Our dealers serve farms and spraying contractors with plots too small, wet or steep for a tractor. We want a battery-powered, six-rotor crop-spraying drone that folds for transport.

1. Volume is 3,000 a year. It is a middle-priced product: cost matters, but so do field life and repair.
2. It carries 10 L of spray liquid. Take-off mass with a full tank is at most 25 kg.
3. It flies for 15 minutes on one charge.
4. It uses the battery that our dealers stock: 44.4 V, 22 Ah, 5.6 kg, 158 mm wide, 232 mm long without its handle and 100 mm high, with two 10 mm bullet contacts in one end. The battery is changed without tools, within a minute.
5. It sprays at least 2 L a minute, at up to 3.5 bar, over a strip at least 3 m wide from 2 m above the crop. It takes flat-fan tips with the 15 mm ISO 8169 flange, and does not drip when shut off.
6. One person folds it without tools to 1.05 x 0.95 m in plan and 0.65 m high, or less.
7. It stands on a 15 degree slope with a full tank. The spray parts must survive a knock against crop or ground.
8. It flies steadily while the tank is part full.
9. It works outdoors from 0 to 50 °C, among spray mist and crop chemicals.
10. The pilot can see ahead, also at dusk, and is told when the tank runs dry.
11. A damaged drive unit can be changed at the field's edge with hand tools.

## Design

**What has to be lifted**

1. **Mass.** The dry aircraft comes to 17 kg, of which the battery is 5.6 kg. With 10 L it weighs 27 kg, 2 kg over the limit. I keep the 10 L tank and size drives and structure for 27 kg; an 8 L fill comes to 25 kg, with nothing to spare.

2. **Load cases.** Hover takes 27 x 9.81 / 6 = 44 N a rotor. For the structure, peak thrust is taken as 117 N a rotor. The motors' peak of 3 N m gives about 44 x 3 / 1.3 = 102 N, still to be tested, which is 2.3 times the weight in all. Tank, liquid, battery and pump hang with 175 N on their mounts in hover, and with 175 x 702 / 265 = 464 N at peak thrust. A bad landing puts the whole 265 N on one skid, and its shock on top.

**Rotors large enough for fifteen minutes**

3. **Propellers.** They are 584 mm across, with axes 702 mm from the centre and from each neighbour, so the tips clear by 118 mm. Propellers of 762 mm (30 inch) would overlap. At 457 mm (18 inch), ideal hover power is 584 / 457 = 1.28 times as much. That turns 3.4 kW into 4.3 kW and leaves 13.5 minutes.

4. **Drive.** At 3.4 kW and 90 % efficiency, each motor gives about 500 W. At 3,800 rpm that is 1.3 N m, against 1.4 lasting and 3 at peak. The motor's 180 rpm a volt suits direct drive, so there is no reducer. Torque goes from the bell through four M3 screws on a 10 mm radius, 75 N each at peak. The 8 mm shaft carries lift and side loads, but not this torque. A shoulder between its two bearings holds the rotor up and down.

**Folding arms without a loose joint**

5. **Direction.** The arms swing sideways by 113 degrees about pivots 330 mm out, which brings the rotor axes in to 429 mm. Folded downward, the tip of each spray lance, 239 mm below the arm's axis, would swing in to about 90 mm from the centre, among pump and hoses.

6. **Lock.** The hinge carries 117 N x 0.372 m = 43 N m. On the pivot bolt alone, with its bores in the ears centred 39.5 mm apart, that is 1.1 kN an ear, or 29 MPa on 5 x 7.5 mm of nylon at every gust. It would wear loose. So a hand-turned sleeve screws over both halves and closes them on a 6 degree taper, with 3 mm of travel left for wear.

7. **Tubes.** The inner tube is eight-sided aluminium, 35 mm across flats with a 1.5 mm wall, so it cannot turn in its sockets. Even if the hub gave no support outside the outer bolt, 117 N x 562 mm makes 59 MPa there across the drilled section. The outer tube is carbon, 30 x 28 mm. Where it leaves the hinge, 117 N x 309 mm over 639 mm³ is 57 MPa.

**One centre for six arms and four legs**

8. **Hub.** Two flat plates would need clamps for six tubes, spacers and a separate dry box. At 3,000 a year, one glass-filled nylon moulding replaces them. It is 340 mm across the arm faces and 72 mm deep, with six sockets round a well for the power board.

**A load that shrinks in flight**

9. **Stack.** The tank lies centrally between the legs, with the battery on top and the hub above. A tank behind the battery would shift the balance as its 10 kg drain away. The battery slides in from the tail, and the filler lies in front of it.

10. **Tank.** It is blown polyethylene, 2 mm thick, and holds an estimated 11 L to the brim. Fins from top and belly weld together into a bulkhead against sloshing.

11. **Landing gear.** Skids 518 mm apart and 500 mm long stand on carbon legs splayed by 20 degrees. With all the weight spread along one skid, each of its legs takes 132 N x 146 mm = 19 N m, or 65 MPa. The shock of a hard landing comes on top and must be worked out. A landing on a skid's tip loads the nearer leg far more, and is to be tested.

**Spray below, electronics above**

12. **Nozzles.** A boom would have to fold separately, so four nozzles hang under the side and front motors. Size 015 tips give about 0.64 L/min each at 3.5 bar, 2.6 L/min together. The pump is rated for 5. Rubber roots let the lances give way.

13. **Hoses.** An 8 mm hose runs from the tank through the pump to the flow meter, which has a tee screwed into it. Two branches climb the front legs, and 6 mm hoses run under four arms in soft clips.

14. **Cables.** The lasting current is 6 x 17 + 1.8 = 104 A. The main lead is AWG4 (21 mm²), at 5 A/mm². Arm leads are AWG12, inside the tubes, with slack at the hinge. The compass lies on the nose deck, far from the main lead, and the arm leads are twisted near the hub.

**Making it**

- Hub, hinges, sleeves, leg fittings and blades: injection moulded in PA6-GF30. Draft runs away from each parting, and ribs replace thick sections.
- Motor mounts and controller cases: die cast A380, which carries heat out through fins. The motor's register and the screw holes are cut afterwards.
- Inner tubes: extruded, sawn and drilled. Skids: sawn stock tube.
- Motor bases, bells and shafts: turned, with bearing seats cut in one chucking. Propeller hubs: milled; their top plates: stamped.
- Tank: blow moulded. Its filler neck leans by 12 degrees, out of the mould's draw, so it is moulded separately and welded on.
- Canopy and camera housing: injection moulded in ASA. Electronics and battery plates: laser cut. Gaskets: die cut. Plugs and nozzle roots: pressed rubber.
- Bought: battery, motor sets, controllers, pump, flow meter, nozzles, fittings, carbon tubes, avionics, bearings and screws.

**Putting it together**

1. Set the hub's inserts.
2. Build motors and whole arms on the bench, leads included, and bolt each arm in with two M4 bolts.
3. Fit board, well cover, legs and skids.
4. Bolt the finished tank to its four clamps, and only then pinch these on the legs, so that the tank sets their position.
5. Add lances and hoses, then avionics and canopy; propellers and battery come last.

For service, canopy and electronics plate come off first, to unplug the arm's lead. Six screws then free a drive pod from its tube; a spraying one also has a hose to release. The lead is meant to draw out with its plugs on, so the rubber bush at the folded hinge is slit and comes out there.

**Check against the brief**

1. Volume: met by the processes chosen; the commonest moulding, the skid tee half, is needed 24,000 times a year, which one mould can give. Price: not costed, which must be done before release. Field life: not shown; wear of the hinges and fatigue of blades and arms must be worked out and tested.
2. 10 L: met by estimate, with 11 L to the brim; the first tank is to be measured. 25 kg: **missed**, at 27 kg; 8 L just reaches it, so the dry mass must be weighed. Question to the buyer: is 8 L a flight enough, or must 2 kg come out of the 11.4 kg besides the battery, at a higher price?
3. 15 minutes: to be tested. 977 Wh / 3.4 kW = 17 minutes to an empty battery, with the tank full throughout, so 15 minutes use 87 % of the charge.
4. Battery: fits, 158 mm wide on a 164 mm plate and with 7 mm free above, with two straps and two plugs and no tools. The minute is to be tested.
5. 2 L/min: met by calculation, 2.6. Tips: met, as the caps are bored for the 15 mm flange. Strip width and dripping: to be tested.
6. Folded: met, about 945 x 855 mm and 548 mm high, without tools.
7. Slope: met. Even with all mass at arm level and 50 mm off centre, it tips only at atan(200 / 467) = 23 degrees. Knocks: to be tested.
8. Steadiness part full: to be tested.
9. Weather and chemicals: to be tested.
10. Camera: met, it looks ahead from the nose and sends its picture by radio. Dry tank: not shown. The flow meter reports to the flight controller, but the alarm must be worked out, also for air drawn through the meter. Sight at dusk with the two lamps: to be tested.
11. Drive change: to be tested. Hand tools are enough, but the canopy must be opened, and the power plug is a close fit past the arm bolts in the tube.

I accept these trade-offs, the first only if the motors stay cool enough:
- Hover at 27 kg uses about 90 % of the motors' lasting torque. This stays open: their heat at 50 °C must be worked out and measured, and if they run too hot, the mass must fall or the motors grow.
- An arm folds fully only after its neighbour has folded most of the way.
- The nozzle roots' screws engage only 5.5 mm of a 6.5 mm thread, because the controller lies just above.

These two could hurt someone, and neither is settled yet:
- **Missed:** the lock sleeve has no catch and relies on its taper, so it must be checked before flight. It needs a catch that stops it turning and is freed by hand, or an arm could fold in flight. To be worked out are a tooth that holds the sleeve wherever it comes to rest, a spring that keeps the tooth in when the arm shakes, and room for both when the arms are folded. The 3 mm left for wear are three quarters of a turn, and the sleeve's ribs stand only 0.9 mm proud at its mouth.
- There is no stop button on the aircraft: the radio disarms the motors, and pulling the plugs isolates everything. These lie within the ring of propellers, and no part of the aircraft reaches outside it. So the pilot's radio, which is not in the model yet, must be supplied with a guarded, latching switch, which is set before anyone reaches in and blocks the motors until it is released. The flight controller must be set to stop them when the radio link is lost on the ground.

The model that follows has no catches yet, and still comes to 27 kg with 10 L. Its release waits until catches are designed and have passed a shake test, switch and lost link have been tried out on the ground, the motors' heat and the price are known, and fill or mass is settled with the buyer.

design.py (build123d, millimetres) builds the pieces and their assembly, and ends with product, the parts list, where each made piece names the folder of its shop programs. Its other words: bodies: what moves as one, the first standing still; joins: how the copies of a body hold; joints: a tree, each at 0 in the pose drawn; stops: copies that meet at the end of a range; order: each copy with the way it comes from, and how far; show: about six seconds of the product at work; slings: cloth or cord fast to two bodies; carries: the load of its use; yearly: how many are made in a year; spec: the ratings, loads, sizes and flows of such a product; drives: what moves each axis; tools: tool points with their payload; balances: it walks, flies, swims or balances; harnesses: wires and cables with their ends, holds and runs, cut to length. Part 1 of 4:

FILE: design.py
"""Hexacopter agricultural spraying drone, 10 L, with folding arms. The nose points to -y."""

from functools import cache
from math import atan, cos, degrees, pi, radians, sin, sqrt, tan

from build123d import *


# Layout
ROTOR_R = 702
ARM_Z = 467
ARM_NUMBERS, ARM_ANGLES = range(1, 7), range(0, 360, 60)
SPRAY_ARMS = (0, 3, 4, 5)
DRAFT, RIB_DRAFT, DIE_DRAFT, SHUT_DRAFT = 1, 0.6, 2.5, 3
CORNER_R, CREASE = 1, 15  # moulded inside corners are rounded by half the wall, wherever it turns by more than this angle
ROOT_R = 0.6  # at the roots of gussets, and beside a screw's head
M3_CLEAR, M3_LOOSE, M4_CLEAR, M6_CLEAR = 3.4, 4, 5, 6.6
INSERT_D, INSERT_L = 4, 6
PILOT_D, PILOT_L, DRILL_POINT = 2.3, 9, 118

# Hub, about the point where the arms' axes meet
HUB_FACE, HUB_SIDE_HALF, HUB_END_HALF = 170, 32, 38
HUB_NOTCH = (138, 60)
HUB_TOP, HUB_SKIRT, HUB_DEPTH, HUB_BEVEL = 26, 34, 46, 40
HUB_WALL, HUB_WEB, RIB = 3, 2.5, 1.4
HUB_BAND = 12
FLOOR_R = 0.8  # at the roots of the ribs
WELL_AF = 120
LONG_RIBS = (-36, -19.5, 19.5, 36)
LOWER_RIBS = (80, 115)  # across the sockets' floors; the upper ones cross their roofs at the bolts
WEDGE_RIBS = (101, 121)
CORE_TIPS, CORE_TIP_CUT, LEAST_CELL = ((144, 37), (108, 114)), 5.5, 20  # the two pointed cells are blunted, so that their cores have no feather edge
SEAT_STATIONS = (62.5, 76.5, 90.5, 109.5, 130.5, 167)  # each socket is roofed and floored by turns between these
SEAT_END = SEAT_STATIONS[-1] - 1.2 * CORNER_R  # as moulded, a seat ends short of its core's rounded corners
ARM_BOLTS, ARM_BOLT_WELL = (100, 140), 12
BOLT_PAD_Z = 21
BOLT_SLEEVE_D, BOLT_SLEEVE_WALL, BOLT_SLEEVE_L, BOLT_SLEEVE_HOLE = 6.35, 0.9, 33.8, 6.5
CANOPY_POST_R, CANOPY_POST_Z, POST_D = 159, 36, 8
PLATE_POST_R, PLATE_POST_ANGLES = 71, (60, 120, 240, 300)
COVER_POST_R, COVER_POST_ANGLES = 76, (30, 150, 210, 330, 90, 270)
POST_CORE = 7
CAMERA_Z, CAMERA_SCREW_X, CAMERA_SCREW_Z = 3, 14, -22
NOSE_HOLE_D, NOSE_HOLE_Z = 9, 11

# Canopy: each tier is an arch about an axis along x, given as (x, height on the middle line)
CANOPY_Z, CANOPY_WALL, CANOPY_LEAN = 27, 2, 15
TIER_AXIS_Z, BRIM_AXIS_Z = -296, -580
RIDGE = [(0, 81), (30, 80), (55, 77.5), (78, 55)]
FRONT_CHEEK = [(0, 72), (58, 72), (114, 58), (130, 40)]
REAR_CHEEK = [(0, 68), (56, 68), (112, 53), (125, 38)]
TAIL_CHEEK = [(0, 68), (56, 68), (97, 57), (114, 38)]
BRIM, BRIM_CROWN = [(0, 60), (50, 60), (175, 38)], 0.6
CHEEK_STEP = ((66, -3, 70), (0.4, 0.35, 0.85))
CHEEK_JOG = ((112, 32, 52), (0.55, 0.55, 0.63))
TIER_CREASE = 28  # a tier that rises more steeply than this from the next has a radius at its foot
CANOPY_SEAT_D, CANOPY_SEAT_H, CANOPY_BOSS_D = 7, 10, 10
GASKET_T, GASKET_W = 1.5, 4

# Well cover, distribution board and electronics plate
COVER_T, COVER_AF, COVER_LIP, COVER_GROOVE = 2.5, 132, 3, 1
BOARD_Z, BOARD_AF, BOARD_T = -39, 113, 2
BOARD_SCREW_R, BOARD_NOTCH_Y = 43, 56.5
ARM_SOCKET_R, SIGNAL_SOCKET_R = 32, 46
PUMP_SOCKET_Y, PUMP_SIGNAL_Y, REGULATOR_SOCKET_Y = 42.4, 50.8, -19
MAIN_LEAD_Y, MAIN_LEAD_PITCH, MAIN_LEAD_HOLE, MAIN_GROMMET_D, MAIN_GROMMET_BORE = 6, 18, 6.8, 13, 8.2
PUMP_LEAD_Y, PUMP_GROMMET_D, PUMP_GROMMET_BORE = 60, 13, 5.5
GROMMET_LIP = 0.8
LEAD_CLIP_D, LEAD_CLIP_W, LEAD_CLIP_T, LEAD_CLIP_OFF = 15, 9, 1.6, 15
SHEET_T = 1.52
DECK_PLATE, DECK_WINDOW, DECK_WINDOW_Y = (84, 136), (44, 20), 53
CONTROLLER_SIZE = (46, 72, 17)
CONTROLLER_SOCKETS = {"motors": (-1, 12, 10), "radio": (-1, -15, 6), "satellite": (-1, -3, 4), "power": (1, 0, 6), "lamp": (1, 16, 4)}
RECEIVER_SOCKETS = {"controller": (-1, 10, 6), "camera": (-1, -8, 4)}
REGULATOR_SIZE, RECEIVER_SIZE, MODULE_Y = (44, 30, 16), (44, 26, 13), 112
COMPASS_D, COMPASS_H, COMPASS_Y, RECEIVER_X = 44, 12, -122, -84  # the compass lies on the nose deck, farthest from the heavy currents

# Lasting currents, with every rotor at its rated 1.4 N m and 4300 rpm; and the pins of the two signal sockets
VOLTS, ARM_AMPS, PHASE_AMPS, PUMP_AMPS, REGULATOR_AMPS = 44.4, 17, 22, 1.4, 0.4
MAIN_AMPS = round(6 * ARM_AMPS + PUMP_AMPS + REGULATOR_AMPS)
MOTOR_BUS = ["M5", "M4", "M3", "FLOW", "+5V", "GND", "PUMP", "M2", "M1", "M6"]
SPRAY_BUS = ["FLOW", "+5V", "GND", "GND", "PUMP"]

# Camera
CAMERA_W, CAMERA_H, CAMERA_L, CAMERA_WALL = 98, 30, 34, 2
CAMERA_FOOT_T, GUSSET_T, GUSSET_OFF, GUSSET_LEAN = 3.5, 2, 4.4, 28
LAMP_X, LAMP_D, LENS_D = 33, 16, 14
CAMERA_DRAIN_X, CAMERA_DRAIN, CAMERA_DRAIN_DRAFT = 28, (8, 4), 10

# Arm
INNER_AF, INNER_WALL, INNER_CORNER = 35, 1.5, 4
INNER_FROM, INNER_TO = 66, 320
TUBE_PLAY, STRETCH = 0.2, 0.975
BUSH_L, BUSH_HOLE_D, BUSH_HOLE_Y, BUSH_SLIT = 8, 9.6, 5.5, 3
COLLAR_D, COLLAR_L, COLLAR_RIBS = 52, 14, 40
OUTER_D, OUTER_WALL, OUTER_L, OUTER_FROM = 30, 1, 330, 340
HOSE_CLIPS, HOSE_CLIP_W, HOSE_CLIP_T = (236, 483), 5, 1.6
HOSE_D, MAIN_HOSE_D = 6, 8
INNER_HOSE_DROP, OUTER_HOSE_DROP, LEG_HOSE_OFF = 29, 24, 18

# Hinge, along the arm from its pivot
PIVOT_X, PIVOT_Y, PIVOT_D, FOLD = 330, 24, 5, 113
BARREL_D, BARREL_L, BARREL_BORE = 43, 66, 33.5
JOINT_X, NOSE_X, SHANK_X, SHANK_ROOT_D, SHANK_D = 8.5, 46, 63, 35, 35.8
LOCK_FROM, LOCK_TO, LOCK_PITCH, LOCK_TURNS = 15, 28, 4, 9
LOCK_D, LOCK_DEPTH, LOCK_GROOVES, LOCK_BORE_L = 43.6, 1.3, 6, 21
THREAD_TIP, THREAD_FLANK, THREAD_PLAY = 1.5, 30, 0.2
NOSE_TIP_D, WEDGE_L, WEDGE, WEDGE_SPARE = 38.8, 9, 6, 3  # a self-locking taper
EAR_IN, EAR_OUT, EAR_SEAT, EAR_POCKET, EAR_WEB = 16, 25, 23.5, 5.5, 2
KNUCKLE_R, KNUCKLE_Y, HEEL = 6.7, 14.5, 7
HINGE_RIVETS, RIVET_D, RIVET_HOLE = (-54, -22), 3.2, 3.3
TUBE_RIVET_X, TUBE_RIVET_ANGLE, TUBE_LAND_W, TUBE_SEAT_D = 33, 60, 4.5, 30.162  # the seat is 1 3/16 inch
SLEEVE_D, SLEEVE_NECK_D, SLEEVE_RIBS = 48, 41, 30
CLIP_Y, CLIP_REACH, CLIP_H, CLIP_T, CLIP_BOSS_D, CLIP_LUG, CLIP_NECK = -32, 54.3, 40, 8, 10, 11, 5
CLIP_RANGE, CLIP_STOP_L, CLIP_STOP_H = (-9, 141), 8.5, 2.2

# Drive pod, about the point where rotor axis and arm axis meet
POD_D, POD_H, POD_WALL, POD_DECK = 71, 18, 2.2, 3.5
CLAMP_FROM, CLAMP_D, CLAMP_HALF, CLAMP_GAP, CLAMP_EAR = -86, 34.5, 23.5, 0.5, 6
CLAMP_SCREWS = [(x, y) for x in (-80, -71) for y in (-20, 20)]
CASE_SCREWS, CASE_STOP_D = [(20, -23), (20, 23)], 6
POD_PIN_X, POD_PIN_D = -58, 4
FIN_PITCH, FIN_T, FIN_H = 5, 2, 6
NOZZLE_PAD_Z, NOZZLE_SCREWS = -26, [(-14, 0), (14, 0)]
LENS_X, LENS_L, LENS_W, LENS_H, LENS_WALL = 37, 11, 36, 14, 1.6
LENS_SPOT_D, LENS_SPOT_PITCH = 7, 10
CASE_THREAD_L, NOZZLE_THREAD_L = 8, 6.5
PHASE_X, PHASE_PAD_X, DRAIN_AT, DRAIN_D = 26, -8, (-27.5, 10), 2.8
PHASE_HOLE_X, PHASE_HOLE_D, PHASE_BORE = 27, 10, 7.5
DRIVER_SIZE, DRIVER_X = (40, 32, 12), 6

# Motor
MOTOR_D, YOKE_BORE, MAGNET_BORE, POLES = 69.4, 66.6, 62.6, 28
STATOR_D, STATOR_H, STATOR_Z, SLOTS, END_TURNS = 62, 15, 23.5, 24, 1.5
BASE_D, BASE_T, BASE_TUBE_D, BASE_PILOT_D, BASE_PILOT_L = 42, 4.5, 25, 24, 2
BASE_RIM, BASE_STEP_D = 1.5, 29
MOTOR_SCREW_R, MOTOR_SCREW_ANGLES = 17.5, (45, 135, 225, 315)
SHAFT_D, BEARING_D, BEARING_W, BEARING_RACE = 8, 19, 6, 11.5  # bearing 698
BASE_SHOULDER_L, BASE_SHOULDER_BORE, BEARING_SEAT = 8, 16, BEARING_D - 0.012  # seat M7
SHAFT_Z, SHAFT_HEAD_D, SHAFT_HEAD_H = 15.5, 11, 2.5
GROOVE_D, GROOVE_W, CIRCLIP_T = 7.6, 0.9, 0.8  # DIN 471 size 8
PRESS, SLIP, BREAK = 0.03, 0.06, 0.4
JOURNAL_D = SHAFT_D - 0.025  # f7: the shaft slides through both bearings by hand, and retaining compound sets while the wave washer preloads them
WAVE_GAP = 0.7
YOKE_Z, BELL_Z, BELL_T, BELL_SPIGOT, BELL_PLAY = 19.5, 42, 4, 1.5, 0.03
VENTS, VENT_W, VENT_R, VENT_ROOF = 10, 10, 22, 1.5
UPPER_BEARING_Z = POD_H + BEARING_W + BASE_SHOULDER_L
BEARING_TOP = UPPER_BEARING_Z + BEARING_W
BELL_FOOT, BELL_TOP = BEARING_TOP + WAVE_GAP, BELL_Z + BELL_T

# Propeller 23 x 8.8 inch
BLADE_PIVOT, BLADE_EYE_D, BLADE_EYE_T, WASHER_T = 22, 21, 6.3, 0.5
PROP_HUB_D, PROP_HUB_END, PROP_HUB_T, PROP_HUB_FILLET = 30, 20, 5, 6
PROP_PLATE_T, PROP_PLATE_END, PROP_PLATE_WAIST = 1.9, 18, 10
BLADE_PIN_D, BLADE_PIN_L, BLADE_PIN_THREAD, BLADE_PIN_HEAD, BLADE_PIN_SINK = 6, 12.5, 9.5, 10, 2
WAVE_D, WAVE_BORE = 16, 8.4
BLADE_BUSH_D, BLADE_BUSH_L = 8, BLADE_EYE_T + 2 * WASHER_T + WAVE_GAP
BLADE_PIN_SEAT, BLADE_PIN_PRESS, BLADE_BORE = BLADE_PIN_D + 0.1, BLADE_PIN_D - PRESS, BLADE_BUSH_D + 0.2
PROP_SCREW_R, PROP_SCREW_ANGLES = 10, (27, 153, 207, 333)
BLADE_SEAT_Z = BELL_TOP + PROP_HUB_T
BLADE_Z = BLADE_SEAT_Z + WAVE_GAP + WASHER_T + BLADE_EYE_T / 2
BLADE_RANGE = (-111, 119)
PROP_R, PROP_PITCH = 292, 224
BLADE_NECK_R, BLADE_SHOULDER_R, BLADE_SECTIONS = 31, 80, 46
BLADE_WIDTH, BLADE_LEAD, BLADE_THICK = (20, 51, 20), (10, 14, 5), (4.5, 4.3, 1.8)  # at neck, shoulder and tip
BLADE_SPINE = (34, 13, 2.2)  # where the root's spine has run out into the aerofoil, and its width and height there
BLADE_TIP_TRIM = 2
TRAILING_EDGE = 1

# Landing gear
SKID_X, SKID_L, SKID_D, SKID_WALL = 259, 500, 19.05, 1.5
CUSHION_D, CUSHION_BORE, CUSHION_L = 40, 18, 166
SKID_Z = CUSHION_D / 2
LEG_Y, LEG_D, LEG_WALL, LEG_SPLAY = 63, 18, 1.5, 20
LEG_FROM, LEG_L = 13, 408
FITTING_D, SLIT, EAR_T = 24, 2, 4
TEE_H, TEE_HALF, TEE_EAR, TEE_EAR_T, TEE_GAP = 46, 16, (16, 38), 5, 0.3
TEE_BOSS_H = SKID_D / 2 + 2.9
SOCKET_L, SOCKET_FLANGE_T = 56, 4
SOCKET_SCREWS = [(x, y) for x in (-23, -1) for y in (-17, 17)]
SOCKET_PINCH, TANK_CLAMP_PINCH, PINCH_X = (-36, -49), (8, 22), 16
TANK_CLAMP_L, BRACKET_FLOOR = 30, 3.5
LEG_CLIP_Z, LEG_CLIP_TURN = 322, 26

# Tank: corners of the convex blocks of its right half; the skin lies TANK_ROUND outside them
TANK_WALL, TANK_ROUND, NECK_WALL = 2, 8, 2.5
LEDGE_Z, BELT_Z, SEAT_Z, SUMP_Z = 232, 208, 288, 140
LEDGE, SEAT, SUMP = LEDGE_Z - TANK_ROUND, SEAT_Z - TANK_ROUND, SUMP_Z + TANK_ROUND
BELLY = [(157, -104, LEDGE), (157, 96, LEDGE), (96, 161, LEDGE), (64, -222, LEDGE),
         (158, -105, BELT_Z), (158, 97, BELT_Z), (97, 162, BELT_Z), (65, -223, BELT_Z), (52, -122, SUMP), (52, 118, SUMP)]
BACK = [(116, -125, 216), (120, 112, 216), (88, 157, 216), (98, -125, SEAT), (102, 112, SEAT), (78, 146, SEAT)]
SHOULDER = [(134, -116, 216), (62, -216, 216), (104, -124, 293), (54, -172, 278), (70, -107, 216)]
FRONT_TOWER = [(135, -112, 217), (135, -36, 217), (77, -26, 217), (77, -128, 217),
               (110, -112, 294), (110, -52, 294), (93, -49, 294), (93, -128, 294)]
REAR_TOWER = [(135, 36, 217), (135, 104, 217), (88, 150, 217), (77, 146, 217), (77, 26, 217),
              (110, 52, 294), (110, 110, 294), (93, 132, 294), (93, 49, 294)]
SNOUT_DECK = [(57, 88), (57, -26), (44, -48), (22, -59)]  # in the plane of the filler neck
SNOUT_CHIN = [(58, -244, 248), (45, -266, 248), (22, -277, 248), (61, -220, 222), (50, -130, 160)]
NECK_AT, NECK_TILT, NECK_D, NECK_H = (0, -219, 281.5), 12, 102, 32
NECK_PITCH, NECK_BEAD, NECK_BEAD_Z, NECK_TURNS, NECK_PLAY = 6, 2, 17, 2, 0.4  # the thread engages 1.6 a side
OUTLET_Y, OUTLET_D, OUTLET_H, OUTLET_HOLE_D = -95, 42, 22, 25
OUTLET_PITCH, OUTLET_BEAD, OUTLET_BEAD_Z, OUTLET_TURNS, OUTLET_CAP_DEPTH = 4, 1.2, 6, 2, 19
# The filler neck is welded on, as it leans out of the draw of a two-part blow mould
FILLER_HOLE_D, WELD_FLANGE, WELD_FLANGE_T = 100, 5, 2
TANK_BOLT_X, EAR_SLEEVE_D, EAR_WASHER_D, EAR_WASHER_T = 152, 8, 18, 1.6
TANK_INSERT_D, TANK_INSERT_L, TANK_INSERT_THREAD, TANK_POCKET_L = 8, 8.5, 7.6, 10
TOWER_INSERTS = [(x, y) for x in (-101.5, 101.5) for y in (-80, 80)]
BAFFLE_FROM, BAFFLE_KISS, BAFFLE_TO, BAFFLE_WEB, BAFFLE_DRAIN_D = 30, 54, 112, 22, 6
BAFFLE_DRAFTS, BAFFLE_ROUND = (18, 10), 5  # above and below
CORNER_SCOOP = [(124.5, 134, 243), (110, 149, 243), (120, 127, 284), (107, 142, 284), (150, 150, 243), (150, 150, 320), (120, 170, 320)]
SCALLOP_BACK, SCALLOP_FLARE = 13.5, 30
GATHER = 1.1  # the melt gathers round pins and scallops
CAP_WALL, CAP_H, CAP_D, CAP_LOBES = 2.5, 26, 116, 12
CAP_LAND_W, CAP_OVERRUN = 13, 2
SEAL_T, SEAL_SQUEEZE, LINER_T, LINER_SQUEEZE = 2, 0.3, 3, 1
STRAINER_RIM, STRAINER_SEAT_D, STRAINER_SEAT = 1, 99, 1.5
KNOB_D, KNOB_STEM_D, KNOB_STEM_H, VENT_D = 30, 18, 6, 2
VALVE_D, VALVE_L, VALVE_FLANGE_D, VALVE_FLANGE_T, VALVE_SQUEEZE = 13, 15, 18, 1.5, 0.3
TETHER_W, TETHER_T, TETHER_LUG, TETHER_RING_H = 13, 2, 64, 7
RING_BORE, RING_TAPER, BARB, SNAP_ROOM = 106.2, 0.15, 0.45, 0.25
PIPE_THREAD_D, PIPE_PITCH, OUTLET_BOSS = 13.2, 1.337, 9  # G1/4

# Battery
BATTERY_SIZE, BATTERY_Y, BATTERY_CORNER = (158, 232, 100), 8, 12
BATTERY_SCREW_IN, BATTERY_SCREW_Z = 24, 26
BATTERY_SOCKET_Z, BATTERY_SOCKET_L = 70, 3
TRAY_SIZE, TRAY_Y, TRAY_T = (164, 256), 16, 1.9
STOP_W, STOP_RELIEF, STOP_BEND_R, TRAY_SLOT = 64, 3, 2.3, 2
TRAY_STOPS = [(-106.5, -1, 90, 9), (118.5, 1, 45, 11)]  # y where the bend begins, side, angle and leg of each
PAD_SIZE, PAD_Y = (130, 12, 3), (-84, 102)
TRAY_SCREWS = [(x, y) for x in (-50, 50) for y in (-98, 134)]
STRAP_Y, STRAP_W, STRAP_T, STRAP_X = (-60, 76), 20, 1.2, 73
STRAP_WAY = 3

# Spray system
PUMP_Y, PUMP_Z, PUMP_PORT_X = 32, 112, 44
PUMP_SCREWS = [(x, y) for x in (-32, 32) for y in (58, 104)]
METER_Y, METER_H, METER_PORT_X, METER_PORT_Z = -35, 30, 34, 126
METER_SCREWS = [(0, METER_Y - 23), (0, METER_Y + 23)]
PUMP_SOCKET_AT, METER_SOCKET_AT, M8_SOCKET_D = (-27, 38, -4), (-21, 0, -14), 11
TEE_REACH, STEM_SEAT, COLLET_T = 21, 16, 3
BRANCH_TEE_AT, TIE_DROP, TIE_W, TIE_T = (28.2, 8, -30), 12.5, 3.6, 1
ROOT_L, ROOT_D, ROOT_FLANGE, ROOT_SOCKET = 38, 21, 4.5, 20
ROOT_SPACER_D, ROOT_SPACER_L, PIP_D, PIP_H, PIP_DOWN = 5, 4, 4, 0.9, 8
ROD_D, ROD_WALL, ROD_L = 15, 1.5, 136
FEED_Z, FEED_ANGLE, FEED_BEND, FEED_HOLE_D, FEED_HOLES = -96.5, 38, 21.5, 8, (-83.5, -81, -78.5)
HOSE_BARB_D, HOSE_BARB_L, NOZZLE_TIP_D, NOZZLE_TIP_FLANGE = 4.6, 16, 11, 15  # the tip's flange is ISO 8169's
UNION_GRIP = 13
NOZZLE_PINCH = (13.5, 4.5, 5)
UNION_FROM, UNION_L = 17.5, 30
ROD_TOP = NOZZLE_PAD_Z - ROOT_L + ROOT_SOCKET
NOZZLE_Z, NOZZLE_L = ROD_TOP - ROD_L, 42


CUT = Mode.SUBTRACT
X, Y, Z = Vector(1, 0, 0), Vector(0, 1, 0), Vector(0, 0, 1)
STANDING = (Align.CENTER, Align.CENTER, Align.MIN)
HANGING = (Align.CENTER, Align.CENTER, Align.MAX)


def slope(angle):
    return tan(radians(angle))


def at_angle(radius, angle, aside=0):
    """The point at that radius and angle, moved aside anticlockwise."""
    c, s = cos(radians(angle)), sin(radians(angle))
    return radius * c - aside * s, radius * s + aside * c


def level(z):
    return Plane.XY.offset(z)


def across(x):
    return Plane.YZ.offset(x)


def outline(points, radius=0):
    """A polygon sketch, with its corners rounded if a radius is given."""
    with BuildSketch() as sketch:
        Polygon(*points, align=None)
        if radius:
            fillet(sketch.vertices(), radius)
    return sketch.sketch


def octagon(flats, corner=0):
    with BuildSketch() as sketch:
        RegularPolygon(flats / 2, 8, major_radius=False, rotation=22.5)
        if corner:
            fillet(sketch.vertices(), corner)
    return sketch.sketch


def tube_seat(floor, way, length, cored):
    """The room for an inner tube, from the socket's floor on the x axis: as cored with draft, or as broached."""
    with BuildPart() as room:
        extrude(Plane(X * floor + way * length, Y, -way) * octagon(INNER_AF if cored else INNER_AF + TUBE_PLAY, INNER_CORNER), length, taper=RIB_DRAFT * cored)
    return room.part


def hexagon(flats, corner=3):
    """Its flats face the arms."""
    with BuildSketch() as sketch:
        RegularPolygon(flats / 2, 6, major_radius=False, rotation=30)
        fillet(sketch.vertices(), corner)
    return sketch.sketch


def turned(profile, on=Plane.XY, mode=Mode.ADD):
    """Revolves a profile of (radius, height) about the plane's normal."""
    revolve(Plane(on.origin, on.x_dir, -on.y_dir) * outline(profile), Axis(on.origin, on.z_dir), mode=mode)


def boss(at, way, d, length, taper=0, mode=Mode.ADD):
    """A round boss from a point along a direction, narrowing by the taper."""
    turned([(0, 0), (d / 2, 0), (d / 2 - length * slope(taper), length), (0, length)], Plane(at, z_dir=way), mode)


def bore(at, way, d, length, taper=0):
    boss(at, way, d, length, taper, CUT)


def drilled(at, way, d, depth):
    """A blind hole that ends in the drill's point."""
    turned([(0, 0), (d / 2, 0), (d / 2, depth), (0, depth + d / 2 / slope(DRILL_POINT / 2))], Plane(at, z_dir=way), CUT)


def holes(points, z, d, depth):
    """Upright holes from the height z; a negative depth goes down."""
    with BuildSketch(level(z)) as sketch:
        with Locations(*points):
            Circle(d / 2)
    extrude(sketch.sketch, depth, mode=CUT)


def helical(foot, tip, pitch, start, turns, on=Plane.XY, mode=Mode.ADD):
    """A right-handed ridge or groove of trapezoidal section, from the radius of its foot to that of its tip."""
    half = THREAD_TIP / 2 + abs(tip - foot) * slope(THREAD_FLANK)
    section = Plane.XZ * outline([(foot, -half), (tip, -THREAD_TIP / 2), (tip, THREAD_TIP / 2), (foot, half)])
    turn = sweep(section, Edge.make_helix(pitch, pitch, foot), is_frenet=True, mode=Mode.PRIVATE)
    for k in range(turns):
        add(on.offset(start + k * pitch) * turn, mode=mode)


def creases(solid, inside=False, least=CREASE):
    """The edges where a solid's faces meet in an outside corner, or in an inside one."""
    normals, found = {}, ShapeList()
    for face in solid.faces():
        for edge in face.edges():
            normal = face.normal_at(edge @ 0.5)
            turn = normal.cross(normals.setdefault(edge, normal)).dot(edge % 0.5)
            if (-turn if inside else turn) > sin(radians(least)):
                found.append(edge)
    return found


def core_corners(core, mouth):
    """The corners that a core forms in a moulding: all but those of its mouth, which lies at that height."""
    return creases(core).filter_by(lambda edge: abs((edge @ 0.5).Z - mouth) > 0.01)


def rounded_core(core, mouth):
    return core.fillet(CORNER_R, core_corners(core, mouth))


def mitred_core(core, mouth):
    """The upright corners and those of the floor each have their own radius, and meet in mitres."""
    corners = core_corners(core, mouth)
    uprights = corners.filter_by(lambda edge: any(abs(end.Z - mouth) < 0.01 for end in edge.vertices()))
    roots = [edge for edge in corners if edge not in uprights]
    return (core.fillet(CORNER_R, uprights) & core.fillet(FLOOR_R, roots)).solid()


def make_tube(d, inside, length):
    with BuildPart() as tube:
        with BuildSketch():
            Circle(d / 2)
            Circle(inside / 2, mode=CUT)
        extrude(amount=length)
    return tube.part


def leg_x(z):
    """Where a leg's axis passes that height."""
    return SKID_X - (z - SKID_Z) * slope(LEG_SPLAY)


NOSE_Y = at_angle(HUB_FACE, 60, HUB_END_HALF)[1]
SOCKET_X = leg_x(ARM_Z - HUB_DEPTH)
LEG_TOP = LEG_FROM + LEG_L - (ARM_Z - HUB_DEPTH - SKID_Z) / cos(radians(LEG_SPLAY))  # in its socket, against a shoulder
LEG_POSTS = [(i * (SOCKET_X + x), j * LEG_Y + y) for i in (1, -1) for j in (-1, 1) for x, y in SOCKET_SCREWS]
COVER_POSTS = [at_angle(COVER_POST_R, a) for a in COVER_POST_ANGLES]
BOARD_SCREWS = [at_angle(BOARD_SCREW_R, a) for a in COVER_POST_ANGLES[:4]]
PLATE_POSTS = [at_angle(PLATE_POST_R, a) for a in PLATE_POST_ANGLES]
CANOPY_POSTS = [at_angle(CANOPY_POST_R, a) for a in ARM_ANGLES]
ARM_BOLT_POINTS = [at_angle(r, a) for a in ARM_ANGLES for r in ARM_BOLTS]
MOTOR_SCREWS = [at_angle(MOTOR_SCREW_R, a) for a in MOTOR_SCREW_ANGLES]
PROP_SCREWS = [at_angle(PROP_SCREW_R, a) for a in PROP_SCREW_ANGLES]
BLADE_BOLTS = [(0, BLADE_PIVOT), (0, -BLADE_PIVOT)]
TANK_BOLTS = [(i * TANK_BOLT_X, j * LEG_Y) for i in (1, -1) for j in (-1, 1)]
BAFFLE_DRAINS = [(side * (BAFFLE_FROM + BAFFLE_KISS) / 2, 0) for side in (1, -1)]
TOWER_Z = FRONT_TOWER[-1][2] + TANK_ROUND
TUBE_RIVETS = [Vector(0, *at_angle(1, side * TUBE_RIVET_ANGLE)) for side in (1, -1)]
MAIN_LEADS = [(side * MAIN_LEAD_PITCH / 2, MAIN_LEAD_Y) for side in (-1, 1)]
LEAD_CLIP_EYE = (0, LEAD_CLIP_OFF, -LEAD_CLIP_D / 2 - LEAD_CLIP_T - 0.1)
NECK = Plane(NECK_AT, X, (0, -sin(radians(NECK_TILT)), cos(radians(NECK_TILT))))


# Hub and what it carries

def hub_plan(inset=0):
    quarter = [(HUB_FACE, HUB_SIDE_HALF), HUB_NOTCH, at_angle(HUB_FACE, 60, -HUB_END_HALF), at_angle(HUB_FACE, 60, HUB_END_HALF)]
    half = quarter + [(-x, y) for x, y in reversed(quarter)]
    with BuildSketch() as plan:
        add(outline(half + [(-x, -y) for x, y in half]))
        if inset:
            offset(amount=-inset, kind=Kind.INTERSECTION)
    return plan.sketch


def drafted(plan, start, end, angle=RIB_DRAFT):
    """A prism between two heights that narrows from its plan by the angle."""
    prism = Solid.extrude(level(start) * plan.face(), Z * (end - start))
    return prism.draft(prism.faces().filter_by(Plane.XY, reverse=True), Plane(Z * start, z_dir=Z * (end - start)), angle)


def hub_body(inset=0):
    """The hub's skin, drafted both ways from the arms' level and bevelled below."""
    skirt = HUB_SKIRT - inset * slope(HUB_BEVEL / 2)
    with BuildPart() as body:
        add(drafted(hub_plan(inset), 0, HUB_TOP, DRAFT))
        add(drafted(hub_plan(inset), 0, -skirt, DRAFT))
        add(drafted(hub_plan(inset + skirt * slope(DRAFT)), -skirt, inset - HUB_DEPTH, HUB_BEVEL))
    return body.part


def post_plan(flats):
    """Six-sided, so that the ribs run into its corners"""
    with BuildSketch() as plan:
        RegularPolygon(flats / 2, 6, major_radius=False)
    return plan.sketch


def hub_cells(way):
    """Plan of a quarter's cells between the ribs, the wall of the well and the posts, for the cores that enter that way.
    The cross ribs are staggered on the two sides of the web."""
    from_above = way.Z < 0
    with BuildSketch() as sector:
        with Locations(*[(x, 0) for x in (ARM_BOLTS if from_above else LOWER_RIBS)]):
            Rectangle(RIB, 2 * LONG_RIBS[-1])
        with Locations(*[(WELL_AF / 2 + 1, y) for y in LONG_RIBS]):
            Rectangle(HUB_FACE - WELL_AF / 2, RIB, align=(Align.MIN, Align.CENTER))
        for r in WEDGE_RIBS:
            with Locations(at_angle(r, 30)):
                Rectangle(RIB, 2 * (r - 2 * LONG_RIBS[-1]) * slope(30), rotation=30)
        if from_above:
            Rectangle(ARM_BOLTS[0], RIB, align=(Align.MIN, Align.CENTER))
            with Locations(*[(x, 0) for x in ARM_BOLTS]):
                add(post_plan(ARM_BOLT_WELL + 2 * RIB))
            with Locations((CANOPY_POST_R, 0)):
                add(post_plan(POST_D + 1))
    with BuildSketch() as cells:
        if from_above:
            with PolarLocations(HUB_FACE, 2, angular_range=120):
                Rectangle(4 * HUB_BAND, 2 * LONG_RIBS[-2] - RIB)
            add(hub_plan(HUB_WALL), mode=Mode.INTERSECT)
            add(hub_plan(HUB_BAND), mode=CUT)
        add(hub_plan(HUB_BAND + RIB))
        add(hexagon(WELL_AF + 2 * HUB_WEB, CORNER_R), mode=CUT)
        with Locations(*in_quarter(LEG_POSTS + COVER_POSTS)):
            add(post_plan(POST_CORE + 2 * RIB), mode=CUT)
        with Locations(max(LEG_POSTS)):
            Rectangle(22, RIB, align=(Align.MAX, Align.CENTER), mode=CUT)
            Rectangle(POST_D, POST_CORE / 2 + RIB, align=Align.MIN, mode=CUT)
        if from_above:
            with Locations(*in_quarter(PLATE_POSTS)):
                add(post_plan(POST_D + 1), mode=CUT)
        with PolarLocations(0, 3, angular_range=180):
            add(sector.sketch, mode=CUT)
        chamfer([cells.vertices().sort_by_distance(tip)[0] for tip in CORE_TIPS], CORE_TIP_CUT)
    return [plain(cell) for cell in in_quarter(cells.faces()) if cell.area > LEAST_CELL]


def in_quarter(things):
    return [t for t in things if min(t if isinstance(t, tuple) else tuple(t.center())[:2]) > -1]


def plain(cell):
    """The cell without the sides that are too short to take a radius."""
    sides = [Axis(edge) for edge in cell.outer_wire().order_edges() if edge.length > 2 * CORNER_R]
    return Face(Wire.make_polygon([a.intersect(b) for a, b in zip(sides, sides[1:] + sides)]))


def pockets(cells, z, depth):
    """Drafted cores for the cells of a rib plan, from the face at z toward the arms' level."""
    way = -Z if z > 0 else Z
    faces = [Pos(0, 0, z) * (-cell if z > 0 else cell) for cell in cells if cell.area > 0.75 * cell.outer_wire().length]
    return [Solid.extrude_taper(face, way * depth, RIB_DRAFT) for face in faces]


# Cores from above and below form the sockets by turns, as the shop's slides draw only along x and y
def socket_prism(wall=0, start=INNER_FROM, end=SEAT_STATIONS[-1] + 1):
    """The room for one inner tube, with a wall round it."""
    with BuildPart() as prism:
        extrude(across(start) * octagon(INNER_AF + TUBE_PLAY + 2 * wall, 0 if wall else INNER_CORNER), end - start)
    return prism.part


def socket_cores(way):
    """The stems of the cores that come from below (way is up) to form a socket's roofs, or from above to form its floors.
    They reach past its wall, and lean most where they shut on each other."""
    def lean(station):
        return slope(SHUT_DRAFT if station in SEAT_STATIONS[1:-1] else RIB_DRAFT)

    half = INNER_AF / 2 + TUBE_PLAY
    with BuildPart() as cores:
        for start, end in list(zip(SEAT_STATIONS, SEAT_STATIONS[1:]))[way.Z < 0::2]:
            ConvexPolyhedron([(x, side * (half + back * slope(RIB_DRAFT)), -way.Z * back) for back in (HUB_DEPTH, -HUB_TOP)
                              for x in (start - back * lean(start), end + back * lean(end)) for side in (1, -1)])
    return cores.part


def hub_socket():
    """What the cores leave free: the tube's seat, which ends at a shoulder, and the windows through which they draw."""
    with BuildPart() as socket:
        split(socket_cores(Z), level(HUB_WALL), Keep.BOTTOM)
        uprights = socket.edges().filter_by(lambda edge: edge.length > HUB_DEPTH).group_by(Axis.X)
        fillet(uprights[0] + uprights[-1], CORNER_R)
        split(socket_cores(-Z), level(-HUB_WALL), Keep.TOP, mode=Mode.ADD)
        add(socket_prism(end=SEAT_END))
        boss((INNER_FROM, 0, 0), -X, INNER_AF - 2 * INNER_WALL + 0.4, INNER_FROM - SEAT_STATIONS[0])
    return socket.part


def hub_moat():
    """The cores that hollow the skirt between the arms, from above."""
    floor = 2 * HUB_WALL - HUB_DEPTH
    with BuildSketch() as socket:
        Rectangle(4 * HUB_BAND, 2 * LONG_RIBS[-2] + RIB)
    with BuildPart() as moat:
        add(drafted(hub_plan(HUB_WALL), HUB_TOP, floor))
        add(hub_body(HUB_WEB), mode=Mode.INTERSECT)
        add(drafted(hub_plan(HUB_BAND), HUB_TOP, floor, -RIB_DRAFT), mode=CUT)
        with PolarLocations(HUB_FACE, 6):
            add(drafted(socket.sketch, HUB_TOP, floor, -RIB_DRAFT), mode=CUT)
    return moat.part


def post_pin():
    """The pin that hollows a post from above, down to the floor over its insert."""
    with BuildPart() as pin:
        add(drafted(post_plan(POST_CORE), HUB_TOP, INSERT_L + HUB_WALL - HUB_DEPTH))
        fillet(pin.edges().filter_by(Plane.XY, reverse=True), CORNER_R)
    return pin.part


def hub_cores():
    """A quarter's cores. Each is rounded where it forms a corner between ribs, web, skin or a socket's wall."""
    def on_deck(cell):
        """The flat decks at nose and tail are cored from below only."""
        middle = cell.center()
        return abs(middle.X) < (abs(middle.Y) - 2 * LONG_RIBS[-1]) * slope(30)

    lower = [drafted(cell, -HUB_DEPTH, HUB_TOP - HUB_WEB if on_deck(cell) else -HUB_WEB / 2) for cell in hub_cells(Z)]
    upper = [drafted(cell, HUB_TOP, HUB_WEB / 2) for cell in hub_cells(-Z) if not on_deck(cell)] + in_quarter(hub_moat().solids())
    socket_walls = [socket_prism(HUB_WEB, SEAT_STATIONS[0] - 1).rotate(Axis.Z, angle) for angle in ARM_ANGLES[:2]]
    return [mitred_core(core.cut(*socket_walls).solid(), mouth) for cores, mouth in ((lower, -HUB_DEPTH), (upper, HUB_TOP)) for core in cores]


@cache
def hub_half():
    """The right half as moulded: one quarter is built, and mirrored fore and aft."""
    cores = hub_cores()
    with BuildPart() as hub:
        add(hub_body())
        for depth, way in ((HUB_TOP, -Z), (HUB_DEPTH, Z)):
            flare = depth * slope(RIB_DRAFT)
            extrude(Plane(way * -depth, X, way) * hexagon(WELL_AF + 2 * flare, 3 + flare), depth, taper=RIB_DRAFT, mode=CUT)
        for x, y in in_quarter(CANOPY_POSTS):
            boss((x, y, HUB_TOP), Z, POST_D + 0.5, CANOPY_POST_Z - HUB_TOP, DRAFT)
            bore((x, y, CANOPY_POST_Z), -Z, INSERT_D - 0.1, CANOPY_POST_Z - BOLT_PAD_Z, RIB_DRAFT)
        with Locations(*in_quarter(LEG_POSTS + COVER_POSTS)):
            add(post_pin(), mode=CUT)
        for x, y in in_quarter(ARM_BOLT_POINTS):
            bore((x, y, HUB_TOP), -Z, ARM_BOLT_WELL, HUB_TOP - BOLT_PAD_Z, RIB_DRAFT)
        for posts, top in ((CANOPY_POSTS, CANOPY_POST_Z), (PLATE_POSTS, HUB_TOP)):
            holes(in_quarter(posts), top, INSERT_D, -INSERT_L - 1)
        holes(in_quarter(LEG_POSTS + COVER_POSTS), -HUB_DEPTH, INSERT_D, INSERT_L + 1)
        holes(in_quarter(ARM_BOLT_POINTS), HUB_TOP, 4 + TUBE_PLAY, -HUB_TOP)
        with PolarLocations(0, 2, angular_range=120):
            add(hub_socket(), mode=CUT)
        Box(2 * HUB_FACE, 2 * HUB_FACE, 2 * HUB_FACE, align=(Align.MIN, Align.MIN, Align.CENTER), mode=Mode.INTERSECT)
        add(cores, mode=CUT)
        mirror(about=Plane.XZ)
    return hub.part


def socket_mouths():
    """The tube's way through the hub's skin, and the cable's through the wall of the well."""
    with BuildPart() as mouths:
        add(socket_prism(0, SEAT_END - 1, HUB_FACE + 1))
        boss((INNER_FROM, 0, 0), -X, INNER_AF - 2 * INNER_WALL, INNER_FROM - WELL_AF / 2 + 1)
    return mouths.part


def make_hub(machined=True):
    with BuildPart() as hub:
        add(hub_half())
        if machined:
            with BuildPart(mode=CUT):
                with PolarLocations(0, 3, start_angle=-60, angular_range=180):
                    add(socket_mouths())
                boss((CAMERA_SCREW_X, -NOSE_Y, CAMERA_Z + CAMERA_SCREW_Z), Y, PILOT_D, PILOT_L)
                for way in (Y, -Y):
                    boss(Z * NOSE_HOLE_Z - way * NOSE_Y, way, NOSE_HOLE_D, 2 * HUB_WALL)
        mirror(about=Plane.YZ)
    return hub.part


def tier(profile, axis_z, inset, crown=0):
    """One arched tier of the canopy, alike on both sides; its outer slopes may be crowned."""
    right = [(max(x - inset * slope(22.5), 0), z - inset) for x, z in profile]
    axis = Axis((0, 0, axis_z), X)
    with BuildSketch(Plane.XZ) as section:
        with BuildLine():
            Polyline(right[-1], (right[-1][0], axis_z + 200), (0, axis_z + 200), *right[:-1])
            SagittaArc(*right[-2:], crown) if crown else Line(*right[-2:])
        make_face()
        mirror(about=Plane.YZ)
    with BuildPart() as arch:
        revolve(section.sketch.rotate(axis, -40), axis, 80)
    return arch.part


def canopy_body(inset=0):
    """The canopy as a solid, or the room that lies inset under its skin."""
    with BuildPart() as body:
        add(tier(BRIM, BRIM_AXIS_Z, inset, BRIM_CROWN))
        add(tier(RIDGE, TIER_AXIS_Z, inset))
        add(tier([(x, z - 0.5) for x, z in TAIL_CHEEK], TIER_AXIS_Z, inset))
        for profile, (origin, normal) in ((FRONT_CHEEK, CHEEK_STEP), (REAR_CHEEK, CHEEK_JOG)):
            step = Plane(origin, z_dir=normal).offset(-inset)
            with BuildPart():
                add(tier(profile, TIER_AXIS_Z, inset))
                split(bisect_by=across(30))
                split(bisect_by=step, keep=Keep.BOTTOM)
                mirror(about=Plane.YZ)
        extrude(level(CANOPY_Z - inset) * hub_plan(0.4 + inset * slope(45 - CANOPY_LEAN / 2)), 60, taper=CANOPY_LEAN, mode=Mode.INTERSECT)
    return body.part


def canopy_seats():
    """The bosses that bear on the hub's posts, with the radius by which they run into the brim."""
    with BuildPart() as room:
        add(tier(BRIM, BRIM_AXIS_Z, CANOPY_WALL - 0.05, BRIM_CROWN))
        holes(CANOPY_POSTS, CANOPY_POST_Z, CANOPY_BOSS_D, CANOPY_SEAT_H)
        fillet(room.edges(Select.NEW).filter_by(GeomType.BSPLINE), CORNER_R)
    with BuildPart() as seats:
        for x, y in CANOPY_POSTS:
            boss((x, y, CANOPY_Z), Z, CANOPY_BOSS_D + 3 * CORNER_R, 2 * CANOPY_SEAT_H)
        add(room.part, mode=CUT)
    return seats.part


def make_canopy():
    with BuildPart() as core:
        add(rounded_core(canopy_body(CANOPY_WALL).solid(), CANOPY_Z - CANOPY_WALL))
        add(canopy_seats(), mode=CUT)
    with BuildPart() as canopy:
        add(canopy_body())
        holes(CANOPY_POSTS, CANOPY_POST_Z + CANOPY_WALL, CANOPY_SEAT_D, CANOPY_SEAT_H)
        fillet(canopy.edges(Select.LAST).filter_by(GeomType.CIRCLE), ROOT_R)
        fillet(creases(canopy.solid(), inside=True, least=TIER_CREASE), CORNER_R)
        add(core.part, mode=CUT)
        holes(CANOPY_POSTS, CANOPY_POST_Z, M3_LOOSE, CANOPY_WALL)
    return canopy.part


def make_canopy_gasket():
    with BuildPart() as gasket:
        with BuildSketch():
            add(hub_plan(0.5))
            add(hub_plan(0.5 + GASKET_W), mode=CUT)
        extrude(amount=GASKET_T)
    return gasket.part


def well_seal_plan(grow=0):
    with BuildSketch() as ring:
        add(hexagon(WELL_AF + 2 * (HUB_WALL + grow) + 1, 6 + grow))
        add(hexagon(WELL_AF + 1 - 2 * grow), mode=CUT)
    return ring.sketch


def make_well_gasket():
    """It lies in the cover's groove, and the wall of the well squeezes it by a third."""
    with BuildPart() as gasket:
        extrude(well_seal_plan(), GASKET_T)
    return gasket.part


def make_well_cover():
    """Shuts the well from below and carries the distribution board; z = 0 is the hub's underside."""
    post = HUB_DEPTH + BOARD_Z
    with BuildPart() as cover:
        with BuildSketch():
            add(hexagon(COVER_AF))
            for angle in COVER_POST_ANGLES:
                with Locations(at_angle(COVER_POST_R - 10, angle)):
                    SlotCenterToCenter(20, 11, rotation=angle)
        extrude(amount=-COVER_T)
        with BuildSketch():
            with PolarLocations(WELL_AF / 2 - 1, 6):
                Rectangle(2, 44)
        extrude(amount=COVER_LIP, taper=DIE_DRAFT)
        with BuildSketch():
            with Locations(*BOARD_SCREWS):
                Circle(3.3)
        extrude(amount=post, taper=DRAFT)
        extrude(well_seal_plan(0.3), -COVER_GROOVE, mode=CUT)
        holes(BOARD_SCREWS, post, PILOT_D, -post - 1.2)
        holes(COVER_POSTS, 0, M3_CLEAR + 0.2, -COVER_T)
        holes(MAIN_LEADS, 0, MAIN_GROMMET_D, -COVER_T)
        holes([(0, PUMP_LEAD_Y)], 0, PUMP_GROMMET_D, -COVER_T)
    return cover.part


def make_grommet(d, inside, wall=COVER_T):
    r, lip = d / 2, GROMMET_LIP
    with BuildPart() as grommet:
        turned([(inside / 2, lip), (r + lip, lip), (r + lip, 0), (r, 0), (r, -wall), (r + lip, -wall), (r + lip, -wall - lip), (inside / 2, -wall - lip)])
    return grommet.part


def make_lead_clip():
    """A lined P-clip that hangs from z = 0 under a screw; the lead runs along x."""
    with BuildPart() as clip:
        with Locations((0, (LEAD_CLIP_OFF - LEAD_CLIP_W / 2) / 2, 0)):
            Box(LEAD_CLIP_W, LEAD_CLIP_OFF + LEAD_CLIP_W / 2, LEAD_CLIP_T, align=HANGING)
        start = Vector(LEAD_CLIP_EYE) - X * LEAD_CLIP_W / 2
        boss(start, X, LEAD_CLIP_D + 2 * LEAD_CLIP_T, LEAD_CLIP_W)
        bore(start, X, LEAD_CLIP_D, LEAD_CLIP_W)
        holes([(0, 0)], 0, M3_CLEAR, -LEAD_CLIP_T)
    return clip.part


def make_distribution_board():
    with BuildPart() as board:
        with BuildSketch():
            RegularPolygon(BOARD_AF / 2, 6, major_radius=False, rotation=30)
            with Locations((0, BOARD_NOTCH_Y)):
                Rectangle(BOARD_AF, 20, align=(Align.CENTER, Align.MIN), mode=CUT)
        extrude(amount=BOARD_T)
        holes(BOARD_SCREWS, 0, 3.2, BOARD_T)
        holes(MAIN_LEADS, 0, MAIN_LEAD_HOLE, BOARD_T)
    return board.part


def make_electronics_plate():
    with BuildPart() as plate:
        with BuildSketch():
            RectangleRounded(*DECK_PLATE, 5)
            with Locations((RECEIVER_X / 2, 0)):
                SlotCenterToCenter(-RECEIVER_X, RECEIVER_SIZE[0] - 4)
            with Locations((0, DECK_WINDOW_Y), (0, -DECK_WINDOW_Y)):
                RectangleRounded(*DECK_WINDOW, 5, mode=CUT)
        extrude(amount=SHEET_T)
        holes(PLATE_POSTS, 0, M3_CLEAR + 0.2, SHEET_T)
    return plate.part

def make_module(size, sockets):
    """A bought electronic module; sockets are (side along y, x, pins) for JST GH plugs."""
    width, length, height = size
    with BuildPart() as module:
        with BuildSketch():
            RectangleRounded(width, length, 2)
        extrude(amount=height)
        chamfer(module.edges().group_by(Axis.Z)[-1], 1)
        for side, x, pins in sockets:
            with Locations((x, side * length / 2, height / 2)):
                Box(1.25 * pins + 1.6, 6.4, 4.6, mode=CUT)
    return module.part


def make_satellite_module():
    with BuildPart() as puck:
        Cylinder(COMPASS_D / 2, COMPASS_H, align=STANDING)
        fillet(puck.edges().sort_by(Axis.Z)[-1], 4)
    return puck.part


def camera_body(inset=0):
    """Its back lies on z = 0, and y is up."""
    with BuildPart() as body:
        with BuildSketch():
            SlotOverall(CAMERA_W - 2 * inset, CAMERA_H - 2 * inset)
        extrude(amount=CAMERA_L - inset, taper=DIE_DRAFT)
        fillet(body.edges().group_by(Axis.Z)[-1], 3 - inset)
        hump = [(-29 + inset, 0), (29 - inset, 0), (19 - inset / 2, CAMERA_H / 2 + 4 - inset), (-19 + inset / 2, CAMERA_H / 2 + 4 - inset)]
        extrude(outline(hump), CAMERA_L - 5 - inset, taper=DIE_DRAFT)
    return body.part


CAMERA_UPPER_BACK = Plane((0, -CAMERA_Z, 0), X, (0, slope(2 * DRAFT), 1))


def camera_drains():
    """Two notches in the housing's back edge, where its floor is lowest."""
    with BuildPart() as notches:
        with BuildSketch(Plane.XZ):
            with GridLocations(2 * CAMERA_DRAIN_X, 0, 2, 1):
                Trapezoid(*CAMERA_DRAIN, 90 - CAMERA_DRAIN_DRAFT, align=(Align.CENTER, Align.MIN))
        extrude(amount=2 * CAMERA_H)
    return notches.part


def make_camera_housing():
    """Its back follows both drafts of the hub's nose, so that it shuts on top; what seeps in drains below."""
    with BuildPart() as housing:
        add(camera_body())
        fillet(creases(housing.solid(), inside=True), CORNER_R)
        with BuildSketch():
            with Locations((0, CAMERA_SCREW_Z + 4)):
                RectangleRounded(2 * CAMERA_SCREW_X + 16, 19, 2)
        extrude(amount=CAMERA_FOOT_T, taper=DRAFT)
        with BuildPart():
            with BuildSketch():
                with Locations((-CAMERA_SCREW_X, CAMERA_SCREW_Z + 3), (CAMERA_SCREW_X, CAMERA_SCREW_Z + 3)), GridLocations(2 * GUSSET_OFF, 0, 2, 1):
                    Rectangle(GUSSET_T, 16.5)
            extrude(amount=CAMERA_L - 4, taper=RIB_DRAFT)
            split(bisect_by=Plane((0, CAMERA_SCREW_Z - 5, CAMERA_FOOT_T), z_dir=(0, 1, -slope(GUSSET_LEAN))))
        fillet(creases(housing.solid(), inside=True), ROOT_R)
        add(rounded_core(camera_body(CAMERA_WALL).solid(), 0), mode=CUT)
        with BuildPart():
            extrude(housing.faces().sort_by(Axis.Z)[0], CAMERA_WALL)
            split(bisect_by=CAMERA_UPPER_BACK)
        add(camera_drains(), mode=CUT)
        holes([(-LAMP_X, 0), (LAMP_X, 0)], CAMERA_L, LAMP_D + TUBE_PLAY, -CAMERA_WALL)
        holes([(0, 0)], CAMERA_L, LENS_D + TUBE_PLAY, -CAMERA_WALL)
        holes([(-CAMERA_SCREW_X, CAMERA_SCREW_Z), (CAMERA_SCREW_X, CAMERA_SCREW_Z)], 0, M3_CLEAR, CAMERA_FOOT_T)
    return housing.part


def make_camera():
    """z = 0 lies against the inside of the housing's front."""
    with BuildPart() as camera:
        Box(22, 20, 10, align=HANGING)
        with BuildSketch(level(-10)):
            SlotCenterToCenter(2 * LAMP_X, 20)
        extrude(amount=-2)
        boss((0, 0, 0), Z, LENS_D, 10)
        bore((0, 0, 10), -Z, LENS_D - 3, 1.5, 45)
    return camera.part


def make_head_lamp():
    with BuildPart() as lamp:
        turned([(0, -10), (LAMP_D / 2, -10), (LAMP_D / 2, 3), (LAMP_D / 2 - 2, 4.5), (0, 5.5)])
    return lamp.part


def make_status_lamp():
    with BuildPart() as lamp:
        extrude(outline([(-10, -10), (10, -10), (15, 10), (-15, 10)], 3), 5, taper=10)
    return lamp.part


# Arms

def make_inner_tube():
    """It begins at x = 0, at the floor of its socket in the hub."""
    with BuildPart() as tube:
        with BuildSketch(Plane.YZ):
            add(octagon(INNER_AF, INNER_CORNER))
            add(octagon(INNER_AF - 2 * INNER_WALL, INNER_CORNER - INNER_WALL), mode=CUT)
        extrude(amount=INNER_TO - INNER_FROM)
        holes([(x - INNER_FROM, 0) for x in ARM_BOLTS], -INNER_AF, 4 + TUBE_PLAY, 2 * INNER_AF)
        holes([(x - INNER_FROM, 0) for x in ARM_BOLTS], 0, BOLT_SLEEVE_HOLE, -INNER_AF)
        for x in HINGE_RIVETS:
            for way in (Y, Z):
                bore(X * (PIVOT_X + x - INNER_FROM) - way * INNER_AF, way, RIVET_HOLE, 2 * INNER_AF)
    return tube.part


def make_bolt_sleeve():
    """It passes the inner tube's lower wall and bears on the upper one, so that the arm bolt cannot crush the tube."""
    return make_tube(BOLT_SLEEVE_D, BOLT_SLEEVE_D - 2 * BOLT_SLEEVE_WALL, BOLT_SLEEVE_L)


def make_cable_bush():
    """It plugs the inner tube's end, and grips the arm's lead where it begins to bend. It is opened at its slit and laid round the lead,
    and goes in and out through the folded hinge, so that a pod is changed with its plugs on."""
    with BuildPart() as bush:
        with BuildSketch():
            add(octagon((INNER_AF - 2 * INNER_WALL) / STRETCH, INNER_CORNER - INNER_WALL))
            with Locations((BUSH_HOLE_Y, 0)):
                Circle(BUSH_HOLE_D / 2, mode=CUT)
                Rectangle(INNER_AF, BUSH_SLIT, align=(Align.MAX, Align.CENTER), mode=CUT)
        extrude(amount=BUSH_L)
    return bush.part


def make_root_collar():
    with BuildPart() as collar:
        turned([(0, 0), (COLLAR_D / 2, 0), (COLLAR_D / 2 - 0.5, COLLAR_L - 2), (COLLAR_D / 2 - 2.5, COLLAR_L), (0, COLLAR_L)])
        with BuildSketch(level(2)):
            with PolarLocations(COLLAR_D / 2, COLLAR_RIBS):
                Rectangle(2.6, 1.8)
        extrude(amount=COLLAR_L, mode=CUT)
        extrude(octagon(INNER_AF * STRETCH, INNER_CORNER), COLLAR_L, mode=CUT)
    return collar.part


def both_ways(plan, height, mode=Mode.ADD):
    """Extrudes a plan up and down from the parting at z = 0, with draft."""
    upper = extrude(plan, height, taper=DRAFT, mode=Mode.PRIVATE)
    add([upper, upper.mirror(Plane.XY)], mode=mode)


def hinge_socket():
    """What the slide leaves in the hinge root for the inner tube and the cable."""
    with BuildPart() as room:
        add(tube_seat(INNER_TO - PIVOT_X, -X, BARREL_L + INNER_TO - PIVOT_X, cored=True))
        boss((INNER_TO - PIVOT_X, 0, 0), X, BARREL_BORE, JOINT_X + PIVOT_X - INNER_TO, RIB_DRAFT)
    return room.part


def hinge_fork():
    """The room between the ears; its back wall is the stop for the folded arm."""
    with BuildPart() as room:
        with Locations((-HEEL, 12, 0)):
            Box(BARREL_L, 30, 2 * EAR_IN, align=(Align.MIN, Align.MIN, Align.CENTER))
    return room.part


def lock_thread():
    """Cuts the thread that runs round both halves of a straight hinge."""
    helical(LOCK_D / 2 + 0.3, LOCK_D / 2 - LOCK_DEPTH, LOCK_PITCH, LOCK_FROM - 2.5 * LOCK_PITCH, LOCK_GROOVES, Plane.YZ, CUT)


def shank_r(x):
    """The arm's shank swells by just the draft of the root's nose, so that the two bear on each other all along."""
    return (SHANK_ROOT_D + (SHANK_D - SHANK_ROOT_D) * (x - JOINT_X) / (NOSE_X - JOINT_X)) / 2


def wedge(x):
    """A point of the taper that nose, arm and sleeve share."""
    return NOSE_TIP_D / 2 + (NOSE_X - x) * slope(WEDGE), x


@cache
def hinge_root_blank():
    reach = PIVOT_Y + JOINT_X
    with BuildSketch() as ears:
        add(outline([(-14, 0), (-3, 0), (-3, -EAR_OUT), (JOINT_X - 0.1, -EAR_OUT), (JOINT_X - 0.1, reach), (-10.5, reach)]))
        fillet(ears.vertices().group_by(Axis.Y)[-1].sort_by(Axis.X)[-1], JOINT_X - 0.1)
    with BuildSketch() as lug:
        with Locations((0, CLIP_Y)):
            Circle(CLIP_BOSS_D / 2)
        with Locations((-3, CLIP_Y)):
            Rectangle(CLIP_NECK, 8, align=(Align.MIN, Align.MIN))
    flank = [(x, CLIP_Y + y) for x, y in (at_angle(out, 180 + CLIP_RANGE[1], CLIP_T / 2) for out in (0, CLIP_STOP_L))]
    stop = outline([*flank, (flank[1][0] + 1.3, flank[1][1] + 1.6), (JOINT_X - 0.5, 1 - EAR_OUT), (0, 1 - EAR_OUT)])
    with BuildSketch() as fan:
        add(outline([(-11, 2), (-1, 2), (-1, -1), (JOINT_X - 2.5, -1), (JOINT_X - 2.5, PIVOT_Y - 3), (-4, PIVOT_Y), (-4, reach - 2.5), (-8.5, reach - 2.5)]))
        with Locations((0, PIVOT_Y)):
            Circle(5.5, mode=CUT)
            for angle in (20, 55, 85):
                Rectangle(60, 1.6, rotation=angle, mode=CUT)
    with BuildPart() as nose:
        land = wedge(NOSE_X - WEDGE_L)
        turned([(shank_r(JOINT_X), JOINT_X), (BARREL_D / 2, JOINT_X), (LOCK_D / 2, JOINT_X + 1), (LOCK_D / 2, LOCK_TO - 1), (land[0], LOCK_TO),
                land, wedge(NOSE_X), (shank_r(NOSE_X), NOSE_X)], Plane.YZ)
        lock_thread()
        split(bisect_by=Plane((JOINT_X, -0.3, 0), z_dir=(slope(DRAFT), 1, 0)), keep=Keep.BOTTOM)
    with BuildPart() as root:
        both_ways(ears.sketch, EAR_OUT)
        for side in (1, -1):
            with BuildSketch(Plane((2.7, -16, side * EAR_OUT), X, Z * -side)):
                Rectangle(6, 26)
            extrude(amount=EAR_OUT - EAR_WEB, taper=DRAFT, mode=CUT)
        both_ways(lug.sketch, CLIP_LUG)
        both_ways(stop, CLIP_STOP_H)  # it halts the clip square to the neighbour's folded tube, clear of the pod's clamp
        boss((-BARREL_L, 0, 0), X, BARREL_D, BARREL_L + JOINT_X)
        for side in (1, -1):
            add(pockets(fan.faces(), side * EAR_OUT, EAR_POCKET), mode=CUT)
            boss((sum(HINGE_RIVETS) / 2, 0, 0), Z * side, 14, BARREL_D / 2 + 0.6, DIE_DRAFT)
            bore((0, CLIP_Y, 0), Z * side, 4 + TUBE_PLAY, CLIP_LUG, -RIB_DRAFT)
            bore((0, PIVOT_Y, side * EAR_OUT), Z * -side, 12, EAR_OUT - EAR_SEAT, DRAFT)
            bore((0, PIVOT_Y, side * EAR_OUT), Z * -side, PIVOT_D - 0.6, EAR_OUT - EAR_IN, DRAFT)
        add(nose.part)
        add(hinge_socket(), mode=CUT)
        add(hinge_fork(), mode=CUT)
    return root.part


def make_hinge_root():
    with BuildPart() as root:
        add(hinge_root_blank())
        add(tube_seat(INNER_TO - PIVOT_X, -X, BARREL_L, cored=False), mode=CUT)
        holes([(0, PIVOT_Y)], -EAR_OUT, PIVOT_D + 0.1, 2 * EAR_OUT)
        for x in HINGE_RIVETS:
            for way in (Y, Z):
                bore(X * x - way * BARREL_D, way, RIVET_HOLE, 2 * BARREL_D)
    return root.part
